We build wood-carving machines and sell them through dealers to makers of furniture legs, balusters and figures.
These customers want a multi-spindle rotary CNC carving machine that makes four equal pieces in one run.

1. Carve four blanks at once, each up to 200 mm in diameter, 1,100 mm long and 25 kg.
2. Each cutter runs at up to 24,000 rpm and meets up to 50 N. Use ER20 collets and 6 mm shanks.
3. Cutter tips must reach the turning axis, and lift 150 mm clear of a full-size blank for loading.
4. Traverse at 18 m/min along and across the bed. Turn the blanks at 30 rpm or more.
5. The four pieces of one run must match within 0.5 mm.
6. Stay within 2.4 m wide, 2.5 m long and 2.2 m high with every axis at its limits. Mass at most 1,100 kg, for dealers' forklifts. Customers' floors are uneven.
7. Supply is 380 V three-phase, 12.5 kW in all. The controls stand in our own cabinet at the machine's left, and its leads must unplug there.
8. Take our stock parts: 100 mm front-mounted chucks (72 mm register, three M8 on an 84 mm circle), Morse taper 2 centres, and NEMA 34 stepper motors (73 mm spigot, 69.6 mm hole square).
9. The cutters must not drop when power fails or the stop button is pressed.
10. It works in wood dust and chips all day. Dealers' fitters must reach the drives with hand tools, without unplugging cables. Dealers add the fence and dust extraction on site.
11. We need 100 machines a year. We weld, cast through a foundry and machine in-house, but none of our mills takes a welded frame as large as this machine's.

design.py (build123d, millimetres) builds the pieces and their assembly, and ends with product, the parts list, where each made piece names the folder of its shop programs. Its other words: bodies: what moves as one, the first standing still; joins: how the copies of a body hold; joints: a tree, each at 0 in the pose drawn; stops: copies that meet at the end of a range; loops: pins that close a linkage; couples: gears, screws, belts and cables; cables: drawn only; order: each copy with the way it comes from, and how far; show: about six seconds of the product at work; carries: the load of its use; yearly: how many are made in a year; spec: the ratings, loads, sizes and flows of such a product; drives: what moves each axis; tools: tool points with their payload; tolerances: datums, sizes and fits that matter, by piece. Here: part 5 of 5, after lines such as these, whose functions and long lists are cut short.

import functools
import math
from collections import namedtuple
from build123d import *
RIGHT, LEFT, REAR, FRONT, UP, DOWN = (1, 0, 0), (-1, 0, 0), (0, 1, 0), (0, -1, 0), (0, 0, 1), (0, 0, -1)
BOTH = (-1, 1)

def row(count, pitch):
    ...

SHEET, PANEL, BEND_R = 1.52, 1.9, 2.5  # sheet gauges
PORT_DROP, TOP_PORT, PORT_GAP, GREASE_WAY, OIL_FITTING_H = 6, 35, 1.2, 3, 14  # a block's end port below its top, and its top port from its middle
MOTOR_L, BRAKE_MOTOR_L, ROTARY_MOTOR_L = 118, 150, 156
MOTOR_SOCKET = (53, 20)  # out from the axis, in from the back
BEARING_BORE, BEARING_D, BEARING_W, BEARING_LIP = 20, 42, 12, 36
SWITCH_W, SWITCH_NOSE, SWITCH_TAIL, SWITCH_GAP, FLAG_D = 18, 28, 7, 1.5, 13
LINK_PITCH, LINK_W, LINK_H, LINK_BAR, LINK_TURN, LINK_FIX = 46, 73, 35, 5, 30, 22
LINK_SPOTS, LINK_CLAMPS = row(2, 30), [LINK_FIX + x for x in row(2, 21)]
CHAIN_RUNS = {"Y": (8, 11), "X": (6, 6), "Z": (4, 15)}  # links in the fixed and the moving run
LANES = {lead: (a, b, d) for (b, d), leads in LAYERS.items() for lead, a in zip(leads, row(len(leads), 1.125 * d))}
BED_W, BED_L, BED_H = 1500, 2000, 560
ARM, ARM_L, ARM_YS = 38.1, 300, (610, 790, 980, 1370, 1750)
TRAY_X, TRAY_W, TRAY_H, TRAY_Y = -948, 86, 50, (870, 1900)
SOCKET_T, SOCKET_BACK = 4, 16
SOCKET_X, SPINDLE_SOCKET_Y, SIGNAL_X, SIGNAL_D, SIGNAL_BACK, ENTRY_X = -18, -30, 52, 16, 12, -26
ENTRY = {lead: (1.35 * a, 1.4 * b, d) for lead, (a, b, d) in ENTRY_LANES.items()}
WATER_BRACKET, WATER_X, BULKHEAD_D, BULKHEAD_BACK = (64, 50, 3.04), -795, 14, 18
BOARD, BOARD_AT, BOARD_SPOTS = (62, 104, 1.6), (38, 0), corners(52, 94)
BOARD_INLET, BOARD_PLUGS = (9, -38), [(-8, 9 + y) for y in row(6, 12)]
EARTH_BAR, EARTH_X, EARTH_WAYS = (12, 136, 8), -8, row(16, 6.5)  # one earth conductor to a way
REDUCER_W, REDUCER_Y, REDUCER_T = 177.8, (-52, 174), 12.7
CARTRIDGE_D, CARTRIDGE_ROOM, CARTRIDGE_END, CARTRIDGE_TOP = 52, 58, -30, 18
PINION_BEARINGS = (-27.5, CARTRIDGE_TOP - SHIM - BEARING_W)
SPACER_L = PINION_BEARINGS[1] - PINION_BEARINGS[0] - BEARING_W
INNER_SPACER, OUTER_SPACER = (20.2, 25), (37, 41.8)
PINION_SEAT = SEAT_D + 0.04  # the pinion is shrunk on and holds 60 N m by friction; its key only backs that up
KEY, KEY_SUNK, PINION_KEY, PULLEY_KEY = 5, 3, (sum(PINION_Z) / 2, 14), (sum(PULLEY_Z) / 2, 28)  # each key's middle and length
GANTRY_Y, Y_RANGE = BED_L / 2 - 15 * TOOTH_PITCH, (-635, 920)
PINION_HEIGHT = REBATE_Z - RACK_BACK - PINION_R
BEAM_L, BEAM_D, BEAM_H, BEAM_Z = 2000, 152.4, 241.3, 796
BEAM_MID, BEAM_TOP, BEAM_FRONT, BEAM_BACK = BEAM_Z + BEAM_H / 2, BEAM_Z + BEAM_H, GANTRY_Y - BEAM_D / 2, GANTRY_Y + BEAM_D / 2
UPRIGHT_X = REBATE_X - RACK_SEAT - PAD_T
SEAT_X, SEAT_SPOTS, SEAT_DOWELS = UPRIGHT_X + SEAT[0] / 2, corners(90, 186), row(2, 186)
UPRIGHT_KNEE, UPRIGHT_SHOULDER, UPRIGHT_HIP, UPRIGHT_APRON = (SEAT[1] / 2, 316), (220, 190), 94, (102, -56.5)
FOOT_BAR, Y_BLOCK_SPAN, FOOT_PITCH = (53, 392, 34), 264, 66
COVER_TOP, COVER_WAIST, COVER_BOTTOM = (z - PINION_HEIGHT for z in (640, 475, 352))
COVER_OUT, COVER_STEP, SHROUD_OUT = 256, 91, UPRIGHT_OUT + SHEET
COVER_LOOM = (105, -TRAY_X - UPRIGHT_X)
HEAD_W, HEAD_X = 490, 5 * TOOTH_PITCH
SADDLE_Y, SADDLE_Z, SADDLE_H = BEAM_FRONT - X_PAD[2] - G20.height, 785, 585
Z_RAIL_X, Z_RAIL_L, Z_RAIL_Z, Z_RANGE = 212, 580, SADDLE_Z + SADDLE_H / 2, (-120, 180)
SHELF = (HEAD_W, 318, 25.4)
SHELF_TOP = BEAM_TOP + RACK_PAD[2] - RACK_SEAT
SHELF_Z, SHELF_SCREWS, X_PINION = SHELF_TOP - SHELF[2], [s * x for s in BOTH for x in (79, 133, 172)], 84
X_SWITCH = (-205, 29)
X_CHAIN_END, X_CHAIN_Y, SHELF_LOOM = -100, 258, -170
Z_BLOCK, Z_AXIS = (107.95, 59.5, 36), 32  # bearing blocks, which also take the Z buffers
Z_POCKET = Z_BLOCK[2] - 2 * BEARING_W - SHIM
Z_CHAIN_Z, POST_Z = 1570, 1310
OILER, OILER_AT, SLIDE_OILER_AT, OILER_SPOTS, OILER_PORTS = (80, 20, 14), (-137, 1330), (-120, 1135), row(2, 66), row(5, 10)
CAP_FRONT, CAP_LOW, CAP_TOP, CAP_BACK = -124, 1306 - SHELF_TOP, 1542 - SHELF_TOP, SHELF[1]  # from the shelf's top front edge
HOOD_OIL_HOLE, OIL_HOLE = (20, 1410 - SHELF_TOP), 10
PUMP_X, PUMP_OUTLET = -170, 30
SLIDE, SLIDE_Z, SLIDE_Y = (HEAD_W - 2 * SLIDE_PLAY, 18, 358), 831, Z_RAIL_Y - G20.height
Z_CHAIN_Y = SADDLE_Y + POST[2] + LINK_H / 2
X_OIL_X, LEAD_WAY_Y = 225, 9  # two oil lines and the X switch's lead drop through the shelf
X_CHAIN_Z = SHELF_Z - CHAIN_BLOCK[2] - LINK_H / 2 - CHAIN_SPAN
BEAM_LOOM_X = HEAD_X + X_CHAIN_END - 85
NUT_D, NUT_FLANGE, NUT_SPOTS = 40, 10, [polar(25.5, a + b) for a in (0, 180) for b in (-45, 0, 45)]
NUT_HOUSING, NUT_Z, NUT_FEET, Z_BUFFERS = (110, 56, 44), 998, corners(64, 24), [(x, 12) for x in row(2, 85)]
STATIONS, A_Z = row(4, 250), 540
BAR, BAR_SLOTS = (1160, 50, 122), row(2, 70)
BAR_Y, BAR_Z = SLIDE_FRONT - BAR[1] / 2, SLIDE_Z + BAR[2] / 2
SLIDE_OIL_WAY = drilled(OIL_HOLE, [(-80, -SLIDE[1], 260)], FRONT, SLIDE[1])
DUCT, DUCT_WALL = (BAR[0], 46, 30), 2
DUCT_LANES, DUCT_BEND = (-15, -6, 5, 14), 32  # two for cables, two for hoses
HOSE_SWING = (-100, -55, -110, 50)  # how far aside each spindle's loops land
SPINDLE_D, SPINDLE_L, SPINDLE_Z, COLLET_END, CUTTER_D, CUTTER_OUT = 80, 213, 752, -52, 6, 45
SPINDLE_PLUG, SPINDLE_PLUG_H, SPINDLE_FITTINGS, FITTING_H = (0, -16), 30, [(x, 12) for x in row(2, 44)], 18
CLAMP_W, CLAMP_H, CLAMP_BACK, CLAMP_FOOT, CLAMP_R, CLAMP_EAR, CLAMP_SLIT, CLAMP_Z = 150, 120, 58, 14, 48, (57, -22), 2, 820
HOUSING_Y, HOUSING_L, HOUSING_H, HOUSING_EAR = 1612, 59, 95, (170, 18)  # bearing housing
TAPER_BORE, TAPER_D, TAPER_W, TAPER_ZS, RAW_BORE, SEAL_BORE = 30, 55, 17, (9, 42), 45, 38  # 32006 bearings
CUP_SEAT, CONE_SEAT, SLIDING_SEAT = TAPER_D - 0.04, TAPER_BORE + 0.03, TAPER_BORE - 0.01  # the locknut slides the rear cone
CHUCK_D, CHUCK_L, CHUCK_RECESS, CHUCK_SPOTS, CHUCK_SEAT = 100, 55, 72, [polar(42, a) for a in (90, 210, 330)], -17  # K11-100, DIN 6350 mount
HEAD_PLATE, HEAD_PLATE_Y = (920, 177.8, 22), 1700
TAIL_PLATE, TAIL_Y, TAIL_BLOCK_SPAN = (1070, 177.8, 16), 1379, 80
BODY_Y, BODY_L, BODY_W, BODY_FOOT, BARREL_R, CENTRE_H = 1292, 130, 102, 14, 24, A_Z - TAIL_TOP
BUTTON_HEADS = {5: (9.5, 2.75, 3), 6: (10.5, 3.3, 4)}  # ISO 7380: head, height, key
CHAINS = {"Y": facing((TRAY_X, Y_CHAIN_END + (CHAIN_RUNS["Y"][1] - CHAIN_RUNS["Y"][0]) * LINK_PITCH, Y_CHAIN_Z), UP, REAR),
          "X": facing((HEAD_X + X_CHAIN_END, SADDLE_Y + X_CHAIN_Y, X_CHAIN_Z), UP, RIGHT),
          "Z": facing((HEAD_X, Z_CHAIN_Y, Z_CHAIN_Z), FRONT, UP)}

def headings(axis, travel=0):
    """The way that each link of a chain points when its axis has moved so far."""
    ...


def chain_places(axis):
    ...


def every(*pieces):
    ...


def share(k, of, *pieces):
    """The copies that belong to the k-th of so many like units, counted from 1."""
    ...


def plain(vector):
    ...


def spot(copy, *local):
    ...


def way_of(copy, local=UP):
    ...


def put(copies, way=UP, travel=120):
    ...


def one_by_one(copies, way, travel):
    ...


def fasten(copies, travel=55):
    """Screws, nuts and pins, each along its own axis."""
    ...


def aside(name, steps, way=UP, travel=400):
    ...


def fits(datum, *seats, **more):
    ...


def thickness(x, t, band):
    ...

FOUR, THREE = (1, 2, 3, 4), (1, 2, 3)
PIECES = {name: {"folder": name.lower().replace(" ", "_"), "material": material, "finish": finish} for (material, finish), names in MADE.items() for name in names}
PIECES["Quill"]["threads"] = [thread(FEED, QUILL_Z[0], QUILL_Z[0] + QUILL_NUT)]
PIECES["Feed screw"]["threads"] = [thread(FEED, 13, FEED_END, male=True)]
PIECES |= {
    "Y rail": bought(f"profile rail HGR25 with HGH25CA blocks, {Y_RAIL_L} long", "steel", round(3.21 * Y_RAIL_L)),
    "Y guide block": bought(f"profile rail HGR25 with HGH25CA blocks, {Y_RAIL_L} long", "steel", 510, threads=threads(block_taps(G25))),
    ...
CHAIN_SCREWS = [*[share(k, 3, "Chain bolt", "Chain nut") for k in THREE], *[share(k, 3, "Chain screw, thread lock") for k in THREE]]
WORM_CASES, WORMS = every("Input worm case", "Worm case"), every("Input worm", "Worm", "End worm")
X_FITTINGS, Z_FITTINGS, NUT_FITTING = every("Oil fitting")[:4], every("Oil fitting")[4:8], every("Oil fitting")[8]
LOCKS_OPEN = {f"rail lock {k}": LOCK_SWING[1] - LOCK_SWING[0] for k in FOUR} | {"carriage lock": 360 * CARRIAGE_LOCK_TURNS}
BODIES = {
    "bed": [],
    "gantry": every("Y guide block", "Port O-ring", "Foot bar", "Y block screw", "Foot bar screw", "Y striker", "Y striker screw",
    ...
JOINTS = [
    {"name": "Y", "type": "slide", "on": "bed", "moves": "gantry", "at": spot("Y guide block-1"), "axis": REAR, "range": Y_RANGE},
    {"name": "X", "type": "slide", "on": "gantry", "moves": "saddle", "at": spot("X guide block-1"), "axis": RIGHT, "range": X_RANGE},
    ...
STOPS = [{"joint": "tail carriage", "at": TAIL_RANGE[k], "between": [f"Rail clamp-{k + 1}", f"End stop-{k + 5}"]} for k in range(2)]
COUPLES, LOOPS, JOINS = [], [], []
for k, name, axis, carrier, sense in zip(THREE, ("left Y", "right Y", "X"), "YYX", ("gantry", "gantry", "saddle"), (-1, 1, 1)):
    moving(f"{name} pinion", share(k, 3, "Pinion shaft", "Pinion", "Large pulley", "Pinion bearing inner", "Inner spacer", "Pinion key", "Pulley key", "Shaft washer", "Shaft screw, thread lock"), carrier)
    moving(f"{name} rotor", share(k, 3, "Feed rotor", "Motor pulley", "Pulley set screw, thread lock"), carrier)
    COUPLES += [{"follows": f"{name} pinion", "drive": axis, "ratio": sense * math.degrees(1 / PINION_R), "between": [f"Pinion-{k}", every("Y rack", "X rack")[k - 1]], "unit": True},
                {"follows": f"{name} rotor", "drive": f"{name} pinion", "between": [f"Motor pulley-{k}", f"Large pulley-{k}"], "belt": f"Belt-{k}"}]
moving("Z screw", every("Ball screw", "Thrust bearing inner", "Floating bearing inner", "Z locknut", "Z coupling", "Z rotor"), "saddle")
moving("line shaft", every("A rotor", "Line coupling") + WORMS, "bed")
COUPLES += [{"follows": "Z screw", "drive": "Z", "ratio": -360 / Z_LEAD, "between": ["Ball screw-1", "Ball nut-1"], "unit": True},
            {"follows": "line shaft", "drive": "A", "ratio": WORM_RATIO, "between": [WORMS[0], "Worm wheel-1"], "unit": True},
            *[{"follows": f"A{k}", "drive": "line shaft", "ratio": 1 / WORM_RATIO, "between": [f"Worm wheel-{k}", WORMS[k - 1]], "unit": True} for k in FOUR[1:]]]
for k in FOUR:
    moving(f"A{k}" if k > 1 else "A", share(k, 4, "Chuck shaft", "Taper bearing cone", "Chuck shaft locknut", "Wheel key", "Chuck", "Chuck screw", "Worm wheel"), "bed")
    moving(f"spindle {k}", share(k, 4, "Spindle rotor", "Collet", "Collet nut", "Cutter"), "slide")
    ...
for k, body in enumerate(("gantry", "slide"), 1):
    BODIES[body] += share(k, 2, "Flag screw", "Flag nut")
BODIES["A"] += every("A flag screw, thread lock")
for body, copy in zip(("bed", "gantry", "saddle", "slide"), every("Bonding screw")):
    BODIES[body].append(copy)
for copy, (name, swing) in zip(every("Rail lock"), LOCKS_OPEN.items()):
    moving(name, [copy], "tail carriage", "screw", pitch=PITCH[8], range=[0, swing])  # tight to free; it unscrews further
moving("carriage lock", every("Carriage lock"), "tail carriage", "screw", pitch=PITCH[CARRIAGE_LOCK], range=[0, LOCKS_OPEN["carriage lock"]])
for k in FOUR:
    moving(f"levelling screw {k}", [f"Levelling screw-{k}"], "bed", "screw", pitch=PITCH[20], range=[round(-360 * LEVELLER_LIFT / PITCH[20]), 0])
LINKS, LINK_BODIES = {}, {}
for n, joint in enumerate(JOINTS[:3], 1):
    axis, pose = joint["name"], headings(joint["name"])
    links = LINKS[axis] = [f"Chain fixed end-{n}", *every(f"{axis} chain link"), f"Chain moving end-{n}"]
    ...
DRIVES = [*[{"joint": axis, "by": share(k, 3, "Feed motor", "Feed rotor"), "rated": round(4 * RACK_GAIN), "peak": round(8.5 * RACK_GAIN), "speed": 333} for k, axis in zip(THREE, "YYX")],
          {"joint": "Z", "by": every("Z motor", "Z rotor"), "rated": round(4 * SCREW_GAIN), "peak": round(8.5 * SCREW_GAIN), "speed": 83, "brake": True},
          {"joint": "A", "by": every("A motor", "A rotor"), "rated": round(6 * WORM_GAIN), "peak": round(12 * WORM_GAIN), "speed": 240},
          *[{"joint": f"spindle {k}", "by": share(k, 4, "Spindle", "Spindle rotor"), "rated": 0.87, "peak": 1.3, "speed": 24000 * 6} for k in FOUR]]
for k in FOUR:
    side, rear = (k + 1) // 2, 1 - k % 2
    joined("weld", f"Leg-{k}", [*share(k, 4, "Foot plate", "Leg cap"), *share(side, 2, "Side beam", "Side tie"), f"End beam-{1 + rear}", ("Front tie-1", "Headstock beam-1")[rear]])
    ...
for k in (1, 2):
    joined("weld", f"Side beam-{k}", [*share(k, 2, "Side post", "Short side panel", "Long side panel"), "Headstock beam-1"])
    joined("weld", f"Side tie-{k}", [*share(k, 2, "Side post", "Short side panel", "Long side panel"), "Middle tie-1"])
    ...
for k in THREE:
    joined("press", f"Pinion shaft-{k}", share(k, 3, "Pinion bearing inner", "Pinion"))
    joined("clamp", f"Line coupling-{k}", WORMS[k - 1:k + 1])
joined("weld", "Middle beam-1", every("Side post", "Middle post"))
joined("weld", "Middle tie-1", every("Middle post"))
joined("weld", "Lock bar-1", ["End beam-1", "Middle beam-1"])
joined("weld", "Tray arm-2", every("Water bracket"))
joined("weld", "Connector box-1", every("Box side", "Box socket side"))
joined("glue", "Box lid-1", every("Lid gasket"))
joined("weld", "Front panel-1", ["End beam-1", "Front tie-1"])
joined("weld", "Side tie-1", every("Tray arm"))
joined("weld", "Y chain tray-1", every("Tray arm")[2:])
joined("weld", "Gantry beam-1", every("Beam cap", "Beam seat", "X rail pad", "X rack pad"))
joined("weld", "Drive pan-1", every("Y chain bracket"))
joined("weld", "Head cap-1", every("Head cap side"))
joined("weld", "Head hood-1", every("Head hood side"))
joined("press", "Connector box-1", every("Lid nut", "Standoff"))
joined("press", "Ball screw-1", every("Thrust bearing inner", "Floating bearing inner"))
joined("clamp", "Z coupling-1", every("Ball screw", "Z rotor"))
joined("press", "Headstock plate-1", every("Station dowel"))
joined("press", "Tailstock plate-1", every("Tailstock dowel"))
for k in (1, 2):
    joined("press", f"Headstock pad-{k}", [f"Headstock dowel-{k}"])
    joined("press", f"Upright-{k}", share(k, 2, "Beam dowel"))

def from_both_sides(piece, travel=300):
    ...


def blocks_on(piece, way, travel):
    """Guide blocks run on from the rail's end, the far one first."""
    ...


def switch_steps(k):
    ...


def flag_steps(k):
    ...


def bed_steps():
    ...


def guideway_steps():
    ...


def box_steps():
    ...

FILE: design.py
def headstock_steps():
    """Each station is trued to the Y travel on the bed, then reamed and dowelled."""
    steps = put("Headstock plate-1", UP, 200) + fasten(every("Headstock screw", "Headstock dowel"))
    for k in FOUR:
        mine = functools.partial(share, k, 4)
        front, rear = (share(n, 8, "Taper bearing cup", "Taper bearing cone") for n in (2 * k - 1, 2 * k))
        gearbox = put([WORM_CASES[k - 1], WORMS[k - 1], *mine("Worm wheel")]) + put(mine("Gearbox flange"), FRONT) + fasten(mine("Gearbox screw"))
        shaft = aside("first shaft", put(mine("Chuck shaft")) + fasten(every("A flag screw, thread lock")), FRONT, 170) if k == 1 else put(mine("Chuck shaft"), FRONT, 170)
        station = (put(mine("Bearing housing")) + fasten([f"Grease nipple-{k}"]) + put(mine("Circlip")[0], FRONT) + put(mine("Circlip")[1], REAR)
                   + put(front, FRONT) + put(mine("Lip seal"), FRONT) + shaft + put(rear, REAR)
                   + put(mine("Chuck shaft locknut"), REAR) + put(mine("Wheel key"), DOWN) + aside(f"gearbox {k}", gearbox, REAR, 120) + fasten(mine("Gearbox flange screw"), 100))
        if k == 1:
            station += put(every("A motor", "A rotor"), LEFT) + fasten(every("A motor screw"), 180) + switch_steps(5)
        steps += [{"group": f"station {k}", "steps": station}, {"put": [f"@station {k}"], "path": [[25, 0, 0], [0, 0, 300]]}]
        steps += fasten(mine("Station screw", "Station dowel"), 170) + (put(f"Line coupling-{k}", RIGHT) if k < 4 else [])
    return steps + put(every("Chuck"), FRONT) + fasten(every("Chuck screw"), 70)


def tailstock_steps():
    steps = put("Tailstock plate-1") + fasten(every("Tail block screw"))
    for k in FOUR:
        mine = functools.partial(share, k, 4)
        steps += aside(f"tailstock {k}", put(mine("Tailstock body")) + put(mine("Quill"), REAR) + fasten(mine("Quill key")) + put(mine("Feed screw"), FRONT) + put(mine("Tailstock cap"), FRONT)
                       + fasten(mine("Tailstock cap screw")) + put(mine("Handwheel"), FRONT) + fasten(mine("Handwheel set screw")) + put(mine("Live centre", "Centre point"), REAR))
    return steps + fasten(every("Tailstock screw", "Tailstock dowel")) + fasten(every("Quill lock"), 25) + fasten(every("Carriage lock"), 40)


def reducer_steps(k):
    mine, copy = functools.partial(share, k, 3), f"Reducer plate-{k}"
    out, inward, across, back = (way_of(copy, way) for way in (UP, DOWN, RIGHT, FRONT))
    near, far = (functools.partial(share, n, 6) for n in (2 * k - 1, 2 * k))
    shaft = (put(mine("Pinion shaft")) + put(near("Pinion bearing inner", "Pinion bearing outer"), out) + put(mine("Inner spacer", "Outer spacer"), out)
             + put(far("Pinion bearing inner", "Pinion bearing outer"), out) + put(mine("Pinion key", "Pulley key"), across))
    motor = put(mine("Feed motor", "Feed rotor")) + put(mine("Motor pulley"), inward) + fasten(mine("Pulley set screw, thread lock"))
    unit = (put(copy) + put(mine("Bearing cartridge"), out) + aside(f"pinion shaft {k}", shaft, out, 120)
            + put(f"Bearing shim-{k}", out) + put(f"Bearing retainer-{k}", out) + fasten(mine("Cartridge screw"))
            + put(mine("Pinion"), inward) + put(mine("Large pulley"), out) + fasten(mine("Shaft washer")) + fasten(mine("Shaft screw, thread lock"))
            + put(mine("Motor bridge"), out) + aside(f"feed motor {k}", motor, out, 80) + fasten(mine("Feed motor screw"), 140)
            + [{"put": mine("Belt"), "in_place": "wound"}] + fasten(mine("Bridge washer")) + fasten(mine("Bridge screw")))  # the endless belt is slipped on slack
    return (aside(f"reducer {k}", unit, out, 350) + fasten(mine("Reducer washer")) + fasten(mine("Reducer screw")) + put(mine("Mesh block"), out)
            + fasten(mine("Mesh block screw")) + fasten(mine("Draw screw"), 40))


def gantry_steps():
    steps = put(every("Port O-ring"))
    for k, s in enumerate(BOTH, 1):
        mine = functools.partial(share, k, 2)
        upright = (put(mine("Upright")) + put(mine("Foot bar", "Y striker"), way_of(f"Upright-{k}", DOWN)) + fasten(mine("Foot bar screw", "Y striker screw"), 80)
                   + fasten(share(2 + k, 4, "Grease nipple")))
        steps += [{"group": f"upright {k}", "steps": upright}, {"put": [f"@upright {k}"], "path": [[0, 0, 2], [300 * s, 0, 0]]}]
        steps += fasten(mine("Y block screw")) + switch_steps(k) + reducer_steps(k)
    beam = put("Gantry beam-1") + from_both_sides("Beam cap") + put(every("Beam seat"), DOWN) + put(every("X rail pad"), FRONT) + put("X rack pad-1")
    return (steps + aside("beam", beam) + fasten(every("Beam screw", "Beam dowel")) + put(every("X rail"), FRONT) + fasten(every("X rail screw")) + put("X rack-1") + fasten(every("X rack screw"))
            + blocks_on("X guide block", RIGHT, 1000) + fasten(X_FITTINGS, 20) + put(every("X stop")) + fasten(every("X stop screw")) + fasten(every("X buffer")) + fasten(every("Beam grommet"))
            + flag_steps(1) + put("X chain tray-1", REAR) + fasten(every("X tray screw, thread lock")))


def saddle_steps():
    shelf = put("Shelf-1") + switch_steps(3) + put("Chain block-1", DOWN) + fasten(share(1, 2, "Chain block screw"))
    screw = (put(every("Ball screw", "Ball nut")) + fasten([NUT_FITTING], 20) + put("Nut housing-1", UP, 380) + fasten(every("Nut flange screw", "Z buffer")) + put("Z bearing block-1")
             + [step for k in (1, 2) for step in put(share(k, 2, "Thrust bearing outer", "Thrust bearing inner"))] + put(["Z locknut-1", "Bearing shim-4"]) + put("Bearing retainer-4")
             + put("Z bearing block-2", DOWN) + put(every("Floating bearing outer", "Floating bearing inner"), DOWN) + put("Bearing retainer-5", DOWN)
             + fasten(every("Z retainer screw")) + put("Z coupling-1"))
    return (put("Saddle-1", FRONT) + fasten(every("X block screw")) + aside("shelf", shelf) + fasten(every("Shelf screw")) + reducer_steps(3)
            + put(every("Z rail"), FRONT) + fasten(every("Z rail screw")) + blocks_on("Z guide block", UP, 450) + fasten(Z_FITTINGS, 10)
            + aside("Z screw", screw, FRONT, 120) + fasten(every("Bearing block screw"), 80)
            + aside("Z motor plate", put("Z motor plate-1") + switch_steps(4)) + fasten(every("Z motor plate screw")) + put(every("Z motor", "Z rotor")) + fasten(every("Z motor screw"), 170)
            + put(["Chain post-1", "Oil distributor-1", "Oil pump-1"], REAR, 60) + fasten(every("Chain post screw, thread lock", "Pump screw, thread lock") + share(1, 2, "Distributor screw"), 30))


def slide_steps():
    slide = (put("Spindle crossbar-1") + one_by_one(every("Slot nut"), RIGHT, 1100) + put("Slide plate-1", REAR) + fasten(every("Crossbar screw")) + flag_steps(2)
             + put("Oil distributor-2", REAR) + fasten(share(2, 2, "Distributor screw")))
    return (put("Nut shim-1", FRONT) + aside("slide", slide, FRONT, 150) + fasten(every("Z block screw", "Nut housing screw")) + put("Wiring duct-1") + fasten(every("Duct screw"))
            + put("Chain block-2", FRONT) + fasten(share(2, 2, "Chain block screw"))
            + put(every("Spindle clamp"), FRONT) + fasten(every("Clamp screw")) + [step for k in FOUR for step in put(share(k, 4, "Spindle", "Spindle rotor"), UP, 260)]
            + fasten(every("Pinch screw")) + fasten(every("Pinch lever")) + put(every("Collet"), DOWN, 40) + put(every("Collet nut"), DOWN, 40) + put(every("Cutter"), DOWN, 40))


def pan_steps():
    steps = []
    for k in (1, 2):
        mine, out = functools.partial(share, k, 2), way_of(f"Upright-{k}")
        pan = put(mine("Drive pan")) + put(mine("Drive cover end"), out, 300) + (put("Y chain bracket-1", DOWN) if k == 1 else []) + fasten([f"Grommet-{k}"])
        steps += aside(f"drive pan {k}", pan, out, 300) + fasten(mine("Drive pan screw"))
    return steps


def cover_steps():
    """They go on last, and come off with chains and cables in place."""
    steps = []
    for k in (1, 2):
        mine, out = functools.partial(share, k, 2), way_of(f"Upright-{k}")
        cover = put(mine("Drive cover")) + fasten(mine("Drive cover nut"), 10) + put(mine("Shroud side")) + put(mine("Shroud cheek"), way_of(f"Upright-{k}", DOWN), 160)
        steps += aside(f"drive cover {k}", cover, out, 300) + fasten(mine("Drive cover screw"))
    steps += [{"group": "head cap", "steps": put("Head cap-1") + from_both_sides("Head cap side")}, {"put": ["@head cap"], "path": [[0, -6, 230], [600, 0, 0]]}]
    hood = put("Head hood-1") + from_both_sides("Head hood side") + put(every("Hood rest"), DOWN) + fasten(every("Oil grommet"), 20)
    lid = put("Box lid-1") + put("Lid gasket-1", DOWN)
    return steps + aside("head hood", hood, REAR, 450) + fasten(every("Head cap screw")) + aside("box lid", lid, UP, 40) + fasten(every("Lid screw"), 20)


def chain_steps():
    steps = []
    for k, links in enumerate(LINKS.values(), 1):
        steps += fasten(links[:1]) + fasten(CHAIN_SCREWS[2 * k - 2], 50)
        steps += [step for link in links[1:-2] for step in put(link, way_of(link, RIGHT), 40)]
        steps += put(links[-2:], way_of(links[-1], RIGHT), 40) + fasten(CHAIN_SCREWS[2 * k - 1], 50)
        steps += put(f"Cable clamp-{2 * k - 1}", way_of(links[0]), 50) + put(f"Cable clamp-{2 * k}", way_of(links[-1]), 50)
    return steps


ORDER = (bed_steps() + guideway_steps() + box_steps() + headstock_steps() + tailstock_steps() + gantry_steps() + saddle_steps() + slide_steps()
         + fasten(every("Bonding screw")) + pan_steps() + chain_steps() + cover_steps())

# ---------------------------------------------------------------- cables and hoses


def through_chain(axis):
    """Points on the loom's way: body, place, direction, and the direction across it."""
    along = [LINK_CLAMPS[0], *[LINK_FIX] * (len(LINKS[axis]) - 2), LINK_CLAMPS[1]]
    return [(body, (p * Pos(x, 0, 0)).position, Plane(p).x_dir, Plane(p).y_dir) for body, p, x in zip(LINK_BODIES[axis], chain_places(axis), along)]


RISER_Y, SHELF_HOLE = GANTRY_Y - COVER_LOOM[0], (HEAD_X + SHELF_LOOM, SADDLE_Y + X_CHAIN_Y)
TO_COVER = [*through_chain("Y"), ("gantry", (TRAY_X, RISER_Y, PINION_HEIGHT + COVER_WAIST), UP, LEFT)]
TO_BEAM = TO_COVER + [("gantry", (TRAY_X, RISER_Y, 560), UP, LEFT), ("gantry", (-SEAT_X, GANTRY_Y, 738), UP, LEFT), ("gantry", (-SEAT_X, GANTRY_Y, BEAM_Z + 10), UP, LEFT),
                      ("gantry", (80 - SEAT_X, GANTRY_Y, BEAM_Z + 90), RIGHT, UP)]
TO_HEAD = TO_BEAM + [("gantry", (BEAM_LOOM_X - 75, GANTRY_Y - 8, X_CHAIN_Z), RIGHT, REAR), ("gantry", (BEAM_LOOM_X, BEAM_BACK - 3, X_CHAIN_Z), REAR, LEFT), *through_chain("X"),
                     ("saddle", (*SHELF_HOLE, SHELF_Z + 8), UP, REAR), ("saddle", (*SHELF_HOLE, SHELF_TOP + 30), UP, REAR)]
OVER_HEAD = [("saddle", (HEAD_X, Z_CHAIN_Y, Z_CHAIN_Z - 60), UP, LEFT), *through_chain("Z")]
TO_SLIDE = TO_HEAD + OVER_HEAD


def out_of_box(lead):
    return [at_copy("bed", "Entry plate-1", (*ENTRY[lead][:2], z), UP) for z in (-2 * SHEET, SOCKET_T + 2) if lead in ENTRY]


def lane(route, lead):
    a, b, _ = LANES[lead]
    return out_of_box(lead) + [[body, plain(Vector(at) + Vector(across) * a + Vector(way).cross(Vector(across)) * b), plain(way)] for body, at, way, across in route]


def at_copy(body, copy, local, way):
    return [body, spot(copy, *local), way_of(copy, way)]


def cable(d, finish, *points):
    return {"d": d, "finish": finish, "through": [[body, plain(at), plain(Vector(way).normalized())] for body, at, way in points]}


def pole(k):
    """From the k-th group of the base connector's contacts."""
    return at_copy("bed", "Base connector-1", (row(3, 20)[k // 2], 16 * (k % 2) - 8, -SOCKET_BACK), DOWN)


def spindle_pole(k):
    x = row(4, 17)[k - 1]
    return [at_copy("bed", "Spindle connector-1", (x, 6, -SOCKET_BACK), DOWN), at_copy("bed", "Spindle connector-1", (x - 34, 6, -SOCKET_BACK - 34), LEFT)]


def earth_way(k, way):
    return at_copy("bed", "Earth bar-1", (-EARTH_BAR[0] / 2, EARTH_WAYS[k], EARTH_BAR[2] / 2), way)


def board_plug(k):
    return [at_copy("bed", "Junction board-1", (*BOARD_PLUGS[k], BOARD[2]), UP), at_copy("bed", "Junction board-1", (BOARD_PLUGS[k][0] - 22, BOARD_PLUGS[k][1] + 11, 28), (-2, 1, 0))]


def motor_socket(body, copy, length):
    return at_copy(body, copy, (MOTOR_SOCKET[0], 0, length - MOTOR_SOCKET[1]), LEFT)


def switch_tail(body, k):
    return at_copy(body, f"Home switch-{k}", (0, -SWITCH_TAIL, SWITCH_W / 2), REAR)


def down_right_upright(x):
    return [["gantry", (SEAT_X - 80, GANTRY_Y, BEAM_Z + 90 + x), RIGHT], ["gantry", (SEAT_X + x, GANTRY_Y, BEAM_Z + 10), DOWN], ["gantry", (SEAT_X + x, GANTRY_Y, 738), DOWN]]


def over_shoulder(s):
    """From a drive cover, between the upright's shoulder and the cover's top, to the home switch."""
    y, z = GANTRY_Y - 245, PINION_HEIGHT + UPRIGHT_SHOULDER[1] + 3.5
    return [["gantry", (s * (UPRIGHT_X + 25), y, z), (-s, 0, 0)], ["gantry", (s * (UPRIGHT_X - 2), y, z), (-s, 0, 0)], switch_tail("gantry", (3 + s) // 2)]


def along_bed(lead, x):
    """Over the tray's rim, under the side tie and up in front of the headstock."""
    return [*out_of_box(lead), ["bed", (x - 915, 930, 244), (1, 8, 1)], ["bed", (x - 870, 1090, 245), (1, 2, 0)],
            ["bed", (-790, 1200 - x, 165), RIGHT], ["bed", (-680, 1200 - x, 165), RIGHT],
            ["bed", (x - 655, 1330, 215), REAR], ["bed", (x - 655, 1500, 215), REAR], ["bed", (x - 655, 1600, 330), UP], ["bed", (x - 650, 1600, 500), UP]]


def arch(start, end, top):
    """Up from the duct and down onto a spindle."""
    a, b = Vector(start), Vector(end)
    return [["slide", a, UP], ["slide", ((a.X + b.X) / 2, (a.Y + b.Y) / 2, top), (b.X - a.X, b.Y - a.Y, 0)], ["slide", b, DOWN]]


def in_duct(start, end, lane_number):
    """Down into the duct at one x, along its floor, and up again at another."""
    y, z, s = BAR_Y + DUCT_LANES[lane_number], BAR_Z + BAR[2] / 2 + DUCT_WALL + 7, math.copysign(1, end - start)
    return [["slide", (start, y, z + DUCT_BEND), DOWN], *[["slide", (x, y, z), (s, 0, 0)] for x in (start + s * DUCT_BEND, end - s * DUCT_BEND)], ["slide", (end, y, z + DUCT_BEND), UP]]


def backward(points):
    return [[body, at, -Vector(way)] for body, at, way in reversed(points)]


def loop_x(k, side=0):
    return STATIONS[k - 1] + HOSE_SWING[k - 1] + 10 * side


def from_chain(lead, end, lane_number):
    return lane(TO_SLIDE, lead) + in_duct(HEAD_X - LANES[lead][0], end, lane_number)


def to_jacket(points, k, side):
    """On to a spindle's inlet (-1) or outlet (1)."""
    return points[:-1] + arch(points[-1][1], spot(f"Spindle-{k}", *SPINDLE_FITTINGS[side > 0], SPINDLE_L + FITTING_H), 1037 + 5 * side)


def water_main(n, lead, k):
    side = BOTH[n - 1]
    return cable(8, ORANGE, at_copy("bed", f"Water bulkhead-{n}", (0, 0, -BULKHEAD_BACK), DOWN), ["bed", (TRAY_X + TRAY_W / 2, 895 + 6 * side, 262), (-2, 1, 0)],
                 *to_jacket(from_chain(lead, loop_x(k, side), 3), k, side))


def water_link(k):
    return cable(8, ORANGE, *to_jacket(backward(to_jacket(in_duct(loop_x(k + 1, -1), loop_x(k, 1), 2), k, 1)), k + 1, -1))


def spindle_lead(k):
    """The third spindle stands beside the chain's end; the others' cables go by the duct."""
    lead, plug = f"spindle {k}", spot(f"Spindle-{k}", *SPINDLE_PLUG, SPINDLE_L + SPINDLE_PLUG_H)
    if k == 3:
        return cable(8, BLACK, *spindle_pole(k), *lane(TO_SLIDE, lead), ["slide", plug, DOWN])
    *way, rise = from_chain(lead, loop_x(k), k != 2)
    return cable(8, BLACK, *spindle_pole(k), *way, *arch(rise[1], plug, 1056))


def earth_lead(k, body, *way):
    return cable(4, EARTH, earth_way(-k, LEFT), at_copy("bed", "Earth bar-1", (-26, EARTH_WAYS[-k] + 22, 10), (0, 3, 1)),
                 *way, at_copy(body, f"Bonding screw-{k}", (0, 0, BUTTON_HEADS[5][1]), DOWN))


def oil_line(n, port, fitting, *way):
    """From a lower outlet of the saddle's (1) or the slide's (2) distributor; way: x from the head's middle, y, z and direction."""
    body = ("saddle", "slide")[n - 1]
    return cable(4, "clear", at_copy(body, f"Oil distributor-{n}", (-OILER_PORTS[port], -OILER[1] / 2, OILER[2] / 2), FRONT),
                 *[[body, (HEAD_X + x, y, z), heading] for x, y, z, heading in way], at_copy(body, fitting, (0, 0, OIL_FITTING_H), DOWN))


def x_oil_line(k):
    """Behind the saddle and down through the shelf."""
    s, y = BOTH[k % 2], SADDLE_Y + LEAD_WAY_Y - 2
    x, across = s * (X_OIL_X + 2 - 4 * (k // 2)), [(at, y, 1250 + 2 * k, RIGHT) for at in (-70, 170) if s > 0]
    return oil_line(1, (0, 3, 1, 4)[k], X_FITTINGS[k], *across, (x, y, SHELF_TOP + 90, DOWN), (x, y, spot(X_FITTINGS[k])[2] + 22, DOWN))


def z_oil_line(k):
    """Behind the slide, over the nut housing and in between the blocks."""
    s, y, z = BOTH[k // 2], SLIDE_Y + PORT_DROP, NUT_Z + NUT_HOUSING[2] + 5 + 5 * (k % 2)
    across = [(at, y, z, RIGHT) for at in (-60, 60) if s > 0]
    return oil_line(2, (1, 0, 3, 4)[k], Z_FITTINGS[k], *across, (s * (Z_RAIL_X - 20), y, z + 5, (s, 0, 0)))


BLACK, GREY, ORANGE, EARTH = "black rubber", "dark grey plastic", "#f4552e plastic", "green plastic"
CABLES = [
    # spindle power, 4 x 1 mm2 with earth, screened
    *[spindle_lead(k) for k in FOUR],
    # stepper leads, 5 x 1 mm2 with earth: left Y, right Y, X, Z, A
    cable(8, BLACK, pole(1), *lane(TO_COVER, "left Y motor"), motor_socket("gantry", "Feed motor-1", MOTOR_L)),

    cable(8, BLACK, pole(2), *lane(TO_BEAM, "right Y motor"), *down_right_upright(6), ["gantry", (915, GANTRY_Y + 70, 650), (1, 2, -1.5)], ["gantry", (975, GANTRY_Y + 110, 595), (2, 0, -1.5)],
          motor_socket("gantry", "Feed motor-2", MOTOR_L)),
    cable(8, BLACK, pole(3), *lane(TO_HEAD, "X motor"), ["saddle", (HEAD_X, SHELF_HOLE[1] + 25, 1250), RIGHT], ["saddle", (HEAD_X + 105, SHELF_HOLE[1] - 10, 1258), FRONT],
          motor_socket("saddle", "Feed motor-3", MOTOR_L)),
    cable(8, BLACK, pole(4), *lane(TO_HEAD, "Z motor"), ["saddle", (HEAD_X - 150, SADDLE_Y + 30, 1490), (0, -3, 1)], motor_socket("saddle", "Z motor-1", BRAKE_MOTOR_L)),
    cable(8, BLACK, pole(5), *along_bed("A motor", 4), ["bed", (-620, 1665, 584), (1, 2.4, 0)], motor_socket("bed", "A motor-1", ROTARY_MOTOR_L)),
    # 24 V and signals to the junction board; earth
    cable(5, GREY, at_copy("bed", "Signal connector-1", (0, 0, -SIGNAL_BACK), DOWN), at_copy("bed", "Junction board-1", (*BOARD_INLET, BOARD[2]), DOWN)),
    cable(4, EARTH, pole(0), earth_way(0, RIGHT)),
    cable(4, EARTH, at_copy("bed", "Spindle connector-1", (0, -10, -SOCKET_BACK), DOWN), earth_way(3, RIGHT)),
    earth_lead(1, "bed", *out_of_box("bed earth"), ["bed", (TRAY_X + 65, ARM_YS[2] - 35, 240), (3, 2, 0)]),
    earth_lead(2, "gantry", *lane(TO_COVER, "gantry earth")),
    earth_lead(3, "saddle", *lane(TO_HEAD, "saddle earth"), ["saddle", (SHELF_HOLE[0], SHELF_HOLE[1] - 42, SHELF_TOP + 55), FRONT]),
    earth_lead(4, "slide", *lane(TO_SLIDE, "slide earth")),
    # home switches: left Y, right Y, X, Z, A
    cable(4, GREY, *board_plug(0), *lane(TO_COVER, "left Y switch"), ["gantry", (TRAY_X, GANTRY_Y - 200, 600), (1, -2, 2)], *over_shoulder(-1)),
    cable(4, GREY, *board_plug(1), *lane(TO_BEAM, "right Y switch"), *down_right_upright(-6), ["gantry", (905, GANTRY_Y - 160, 632), FRONT], *over_shoulder(1)),
    cable(4, GREY, *board_plug(2), *lane(TO_HEAD, "X switch"), at_copy("saddle", "Shelf-1", (X_SWITCH[0], 190, 95), FRONT), at_copy("saddle", "Shelf-1", (X_SWITCH[0], 50, 75), (0, -3, -1)),
          *[at_copy("saddle", "Shelf-1", (X_SWITCH[0], LEAD_WAY_Y - 2, z), DOWN) for z in (SHELF[2], 6)], switch_tail("saddle", 3)),
    cable(4, GREY, *board_plug(3), *lane(TO_HEAD, "Z switch"), *[at_copy("saddle", "Z motor plate-1", at, way) for at, way in (
        ((150, 0, 14), FRONT), ((122, -32, -6), (-3, 0, -1)), ((86, -32, -10), LEFT), ((68, -49, -9), FRONT))], switch_tail("saddle", 4)),
    cable(4, GREY, *board_plug(4), *along_bed("A switch", -4)[:-1], ["bed", (-590, 1603, 395), RIGHT], ["bed", (-420, 1603, 400), RIGHT], switch_tail("bed", 5)),
    # brake
    cable(4, GREY, *board_plug(5), *lane(TO_HEAD, "brake"), ["saddle", (HEAD_X - 160, SADDLE_Y + 30, 1497), (0, -3, 1)], motor_socket("saddle", "Z motor-1", BRAKE_MOTOR_L + 6.5)),
    # cooling water, from a pump and tank beside the machine through the four jackets in a row, and back
    water_main(1, "water feed", 1), *[water_link(k) for k in THREE], water_main(2, "water return", 4),
    # oil: pump to the saddle's distributor and the X blocks; through the Z chain to the slide's, the Z blocks and the ball nut. The racks are greased by brush
    cable(4, "clear", at_copy("saddle", "Oil pump-1", (0, 0, PUMP_OUTLET), REAR), at_copy("saddle", "Head hood-1", (-HEAD_W / 2 - 12, CAP_BACK, 110), (0, -2, 1)),
          at_copy("saddle", "Head hood-1", (-HEAD_W / 2 - 12, 130, 195), (-0.5, -2, 1)), at_copy("saddle", "Head hood-1", (-HEAD_W / 2 - 60, 45, 268), (0, -2, 3)),
          at_copy("saddle", "Head hood-1", (-HEAD_W / 2, *HOOD_OIL_HOLE), RIGHT), ["saddle", (HEAD_X - 165, SADDLE_Y + 55, 1360), (1, 0, -1)], at_copy("saddle", "Oil distributor-1", (0, 0, OILER[2]), DOWN)),
    cable(4, "clear", at_copy("saddle", "Oil distributor-1", (0, OILER[1] / 2, OILER[2] / 2), REAR), *lane(OVER_HEAD, "oil"), at_copy("slide", "Slide plate-1", (-45, -70, 212), LEFT),
          *[at_copy("slide", "Slide plate-1", Vector(SLIDE_OIL_WAY.spots[0]) + (0, y, 0), REAR) for y in (-6, SLIDE[1] + 10)],
          at_copy("slide", "Oil distributor-2", (-20, -22, 40), (1, 1, 0)), at_copy("slide", "Oil distributor-2", (0, 0, OILER[2]), DOWN)),
    # the clips that hold these lines to the plates aren't drawn
    *[line(k) for line in (x_oil_line, z_oil_line) for k in range(4)],
    oil_line(2, 2, NUT_FITTING, (SLIDE_OILER_AT[0], SLIDE_Y + PORT_DROP, NUT_Z + 50, DOWN), (-70, SLIDE_Y + PORT_DROP, NUT_Z - NUT_FLANGE / 2, RIGHT)),
]


PATH = [(0, 0, -92), (1, 0, -105), (2, 0, -65), (3, 0, -92), (4, 0, -45), (5, 0, -35), (6, 0, -92), (7, 0, -105), (8, 0, -60),
        (8, 0, 0), (8, 1, 92), (7, 2, 150), (6, 1, 150), (5, 0, 150), (4, -1, 150), (3, -2, 150), (2, -2, 150), (1, -1, 92), (0, 0, 0)]
CARVE = [(2 * LINK_PITCH * y, 2 * LINK_PITCH * x, z, 160 * min(k, 9)) for k, (y, x, z) in enumerate(PATH, 1)]  # Y, X, Z, A


def carving(step):
    move = dict(zip("YXZA", CARVE[step])) | {f"spindle {k}": 720 * (step + 1) for k in FOUR}
    for n, axis in enumerate(CHAINS):
        rest, pose, bend_starts = headings(axis), headings(axis, CARVE[step][n]), [CHAIN_RUNS[axis][0] + p[n] / 2 / LINK_PITCH for p in CARVE]
        free = (math.floor(min(bend_starts)) + 4, math.ceil(max(bend_starts)) + 5)
        move |= {LINK_BODIES[axis][k]: round(pose[k] - pose[k - 1] - rest[k] + rest[k - 1], 2) for k in range(1, len(rest) - 1) if k not in free}
    return move


SHOW = [{"move": LOCKS_OPEN, "seconds": 0.2}, {"move": {"tail carriage": -1100}, "seconds": 0.9}, {"move": dict.fromkeys(LOCKS_OPEN, 0), "seconds": 0.2},
        *[{"move": carving(step), "seconds": 0.3, "steady": True} for step in range(len(CARVE))]]

product = {
    "name": "Four-spindle rotary CNC carving machine",
    "yearly": 100,
    "pieces": PIECES,
    "bodies": BODIES,
    "joins": JOINS,
    "joints": JOINTS,
    "stops": STOPS,
    "loops": LOOPS,
    "couples": COUPLES,
    "drives": DRIVES,
    "tools": [{"on": f"Cutter-{k}", "at": spot(f"Cutter-{k}", 0, 0, -CUTTER_OUT), "payload_kg": 5} for k in FOUR],
    "carries": [{"on": [f"Chuck-{k}", f"Centre point-{k}"], "newtons": 250} for k in FOUR],  # the blanks
    # Supply rails, all from the cabinet (380 V three-phase, 12.5 kW, behind a type B residual-current breaker):
    #   380 V, 0 to 400 Hz, 4 x 5 A (7.5 A peak): 11 kW 25 A inverter, one contactor and overload relay a spindle -> spindle connector
    #     (500 V, 16 A a contact; three phases and the screen for each) -> one 8 mm cable to each spindle's plug
    #   70 V, 5 x 6 A peak (4.2 A rms): transformer and five 7.2 A stepper drivers -> base connector (20 of its 42 contacts, 10 A)
    #     -> one 8 mm cable each to the left Y, right Y, X, Z and A motors
    #   24 V, 2 A: power supply -> signal connector -> 5 mm cable -> junction board (fused) -> 4 mm cables to the five home switches, whose
    #     outputs go to the controller's inputs, and to the Z brake (0.5 A), which the controller's brake relay switches
    #   Earth: both power connectors -> earth bar -> one lead each to bed, gantry, saddle and slide, and a core of each spindle's and stepper's cable
    # The cabinet's stop button opens the 24 V loop of the drive contactor: drivers and inverter lose power, and the brake closes.
    # A flow switch at the water tank's return stops the inverter.
    "cables": CABLES,
    "order": ORDER,
    "show": SHOW,
    "spec": {"grams": 944000, "size": [2 * (UPRIGHT_X + COVER_OUT), BED_L, None], "volts": 380, "watts": 12500, "rpm": 24000, "mates": [["Motor bridge-1", "NEMA 34"], ["Chuck shaft-1", "PCD 84"]],
             "flows": [{"of": "grease", "bar": 3, "in": spot(nipple, 0, 0, 8), "out": spot(nipple, 0, 0, -FOOT_BAR[2] - 5), "bore": 2} for nipple in share(2, 2, "Grease nipple")]},
    "tolerances": {
        "Bearing housing": fits([0, HOUSING_H, HOUSING_L / 2], ([0, 0, TAPER_ZS[0]], "H7"), position=0.05),
        "Bearing cartridge": fits([CARTRIDGE_D / 2 + 4, 0, REDUCER_T], ([0, 0, 0], "H7")),
        "Z bearing block": fits([0, Z_AXIS, Z_BLOCK[2] / 2], ([0, 0, Z_POCKET + BEARING_W], "H7"), position=0.05),
        "Spindle clamp": fits([0, CLAMP_BACK, CLAMP_H / 2], ([0, 0, CLAMP_H / 2], "H7")),
        "Tailstock body": fits([0, BODY_L / 2, 0], ([0, BODY_L / 2, CENTRE_H], "H7"), position=0.1),
        "Chuck shaft": fits([0, CHUCK_D / 2 - 2, CHUCK_SEAT], *[([d / 2, 0, z + TAPER_W / 2], "h6") for d, z in zip((CONE_SEAT, SLIDING_SEAT), TAPER_ZS)]),
        "Pinion shaft": fits([-11, 0, PINION_BEARINGS[0]], ([-PINION_SEAT / 2, 0, PINION_KEY[0]], "h5")),
        "Inner spacer": thickness(sum(INNER_SPACER) / 4, SPACER_L, 0.01),
        "Outer spacer": thickness(sum(OUTER_SPACER) / 4, SPACER_L, 0.01),
        "Headstock plate": thickness(0, HEAD_PLATE[2], 0.05),
        "Tailstock plate": thickness(0, TAIL_PLATE[2], 0.05),
        "together": [["Bearing housing", "Headstock plate"], ["Tailstock body", "Tailstock plate"], ["Headstock plate", "Headstock pad"], ["Beam seat", "Upright"]]},
}
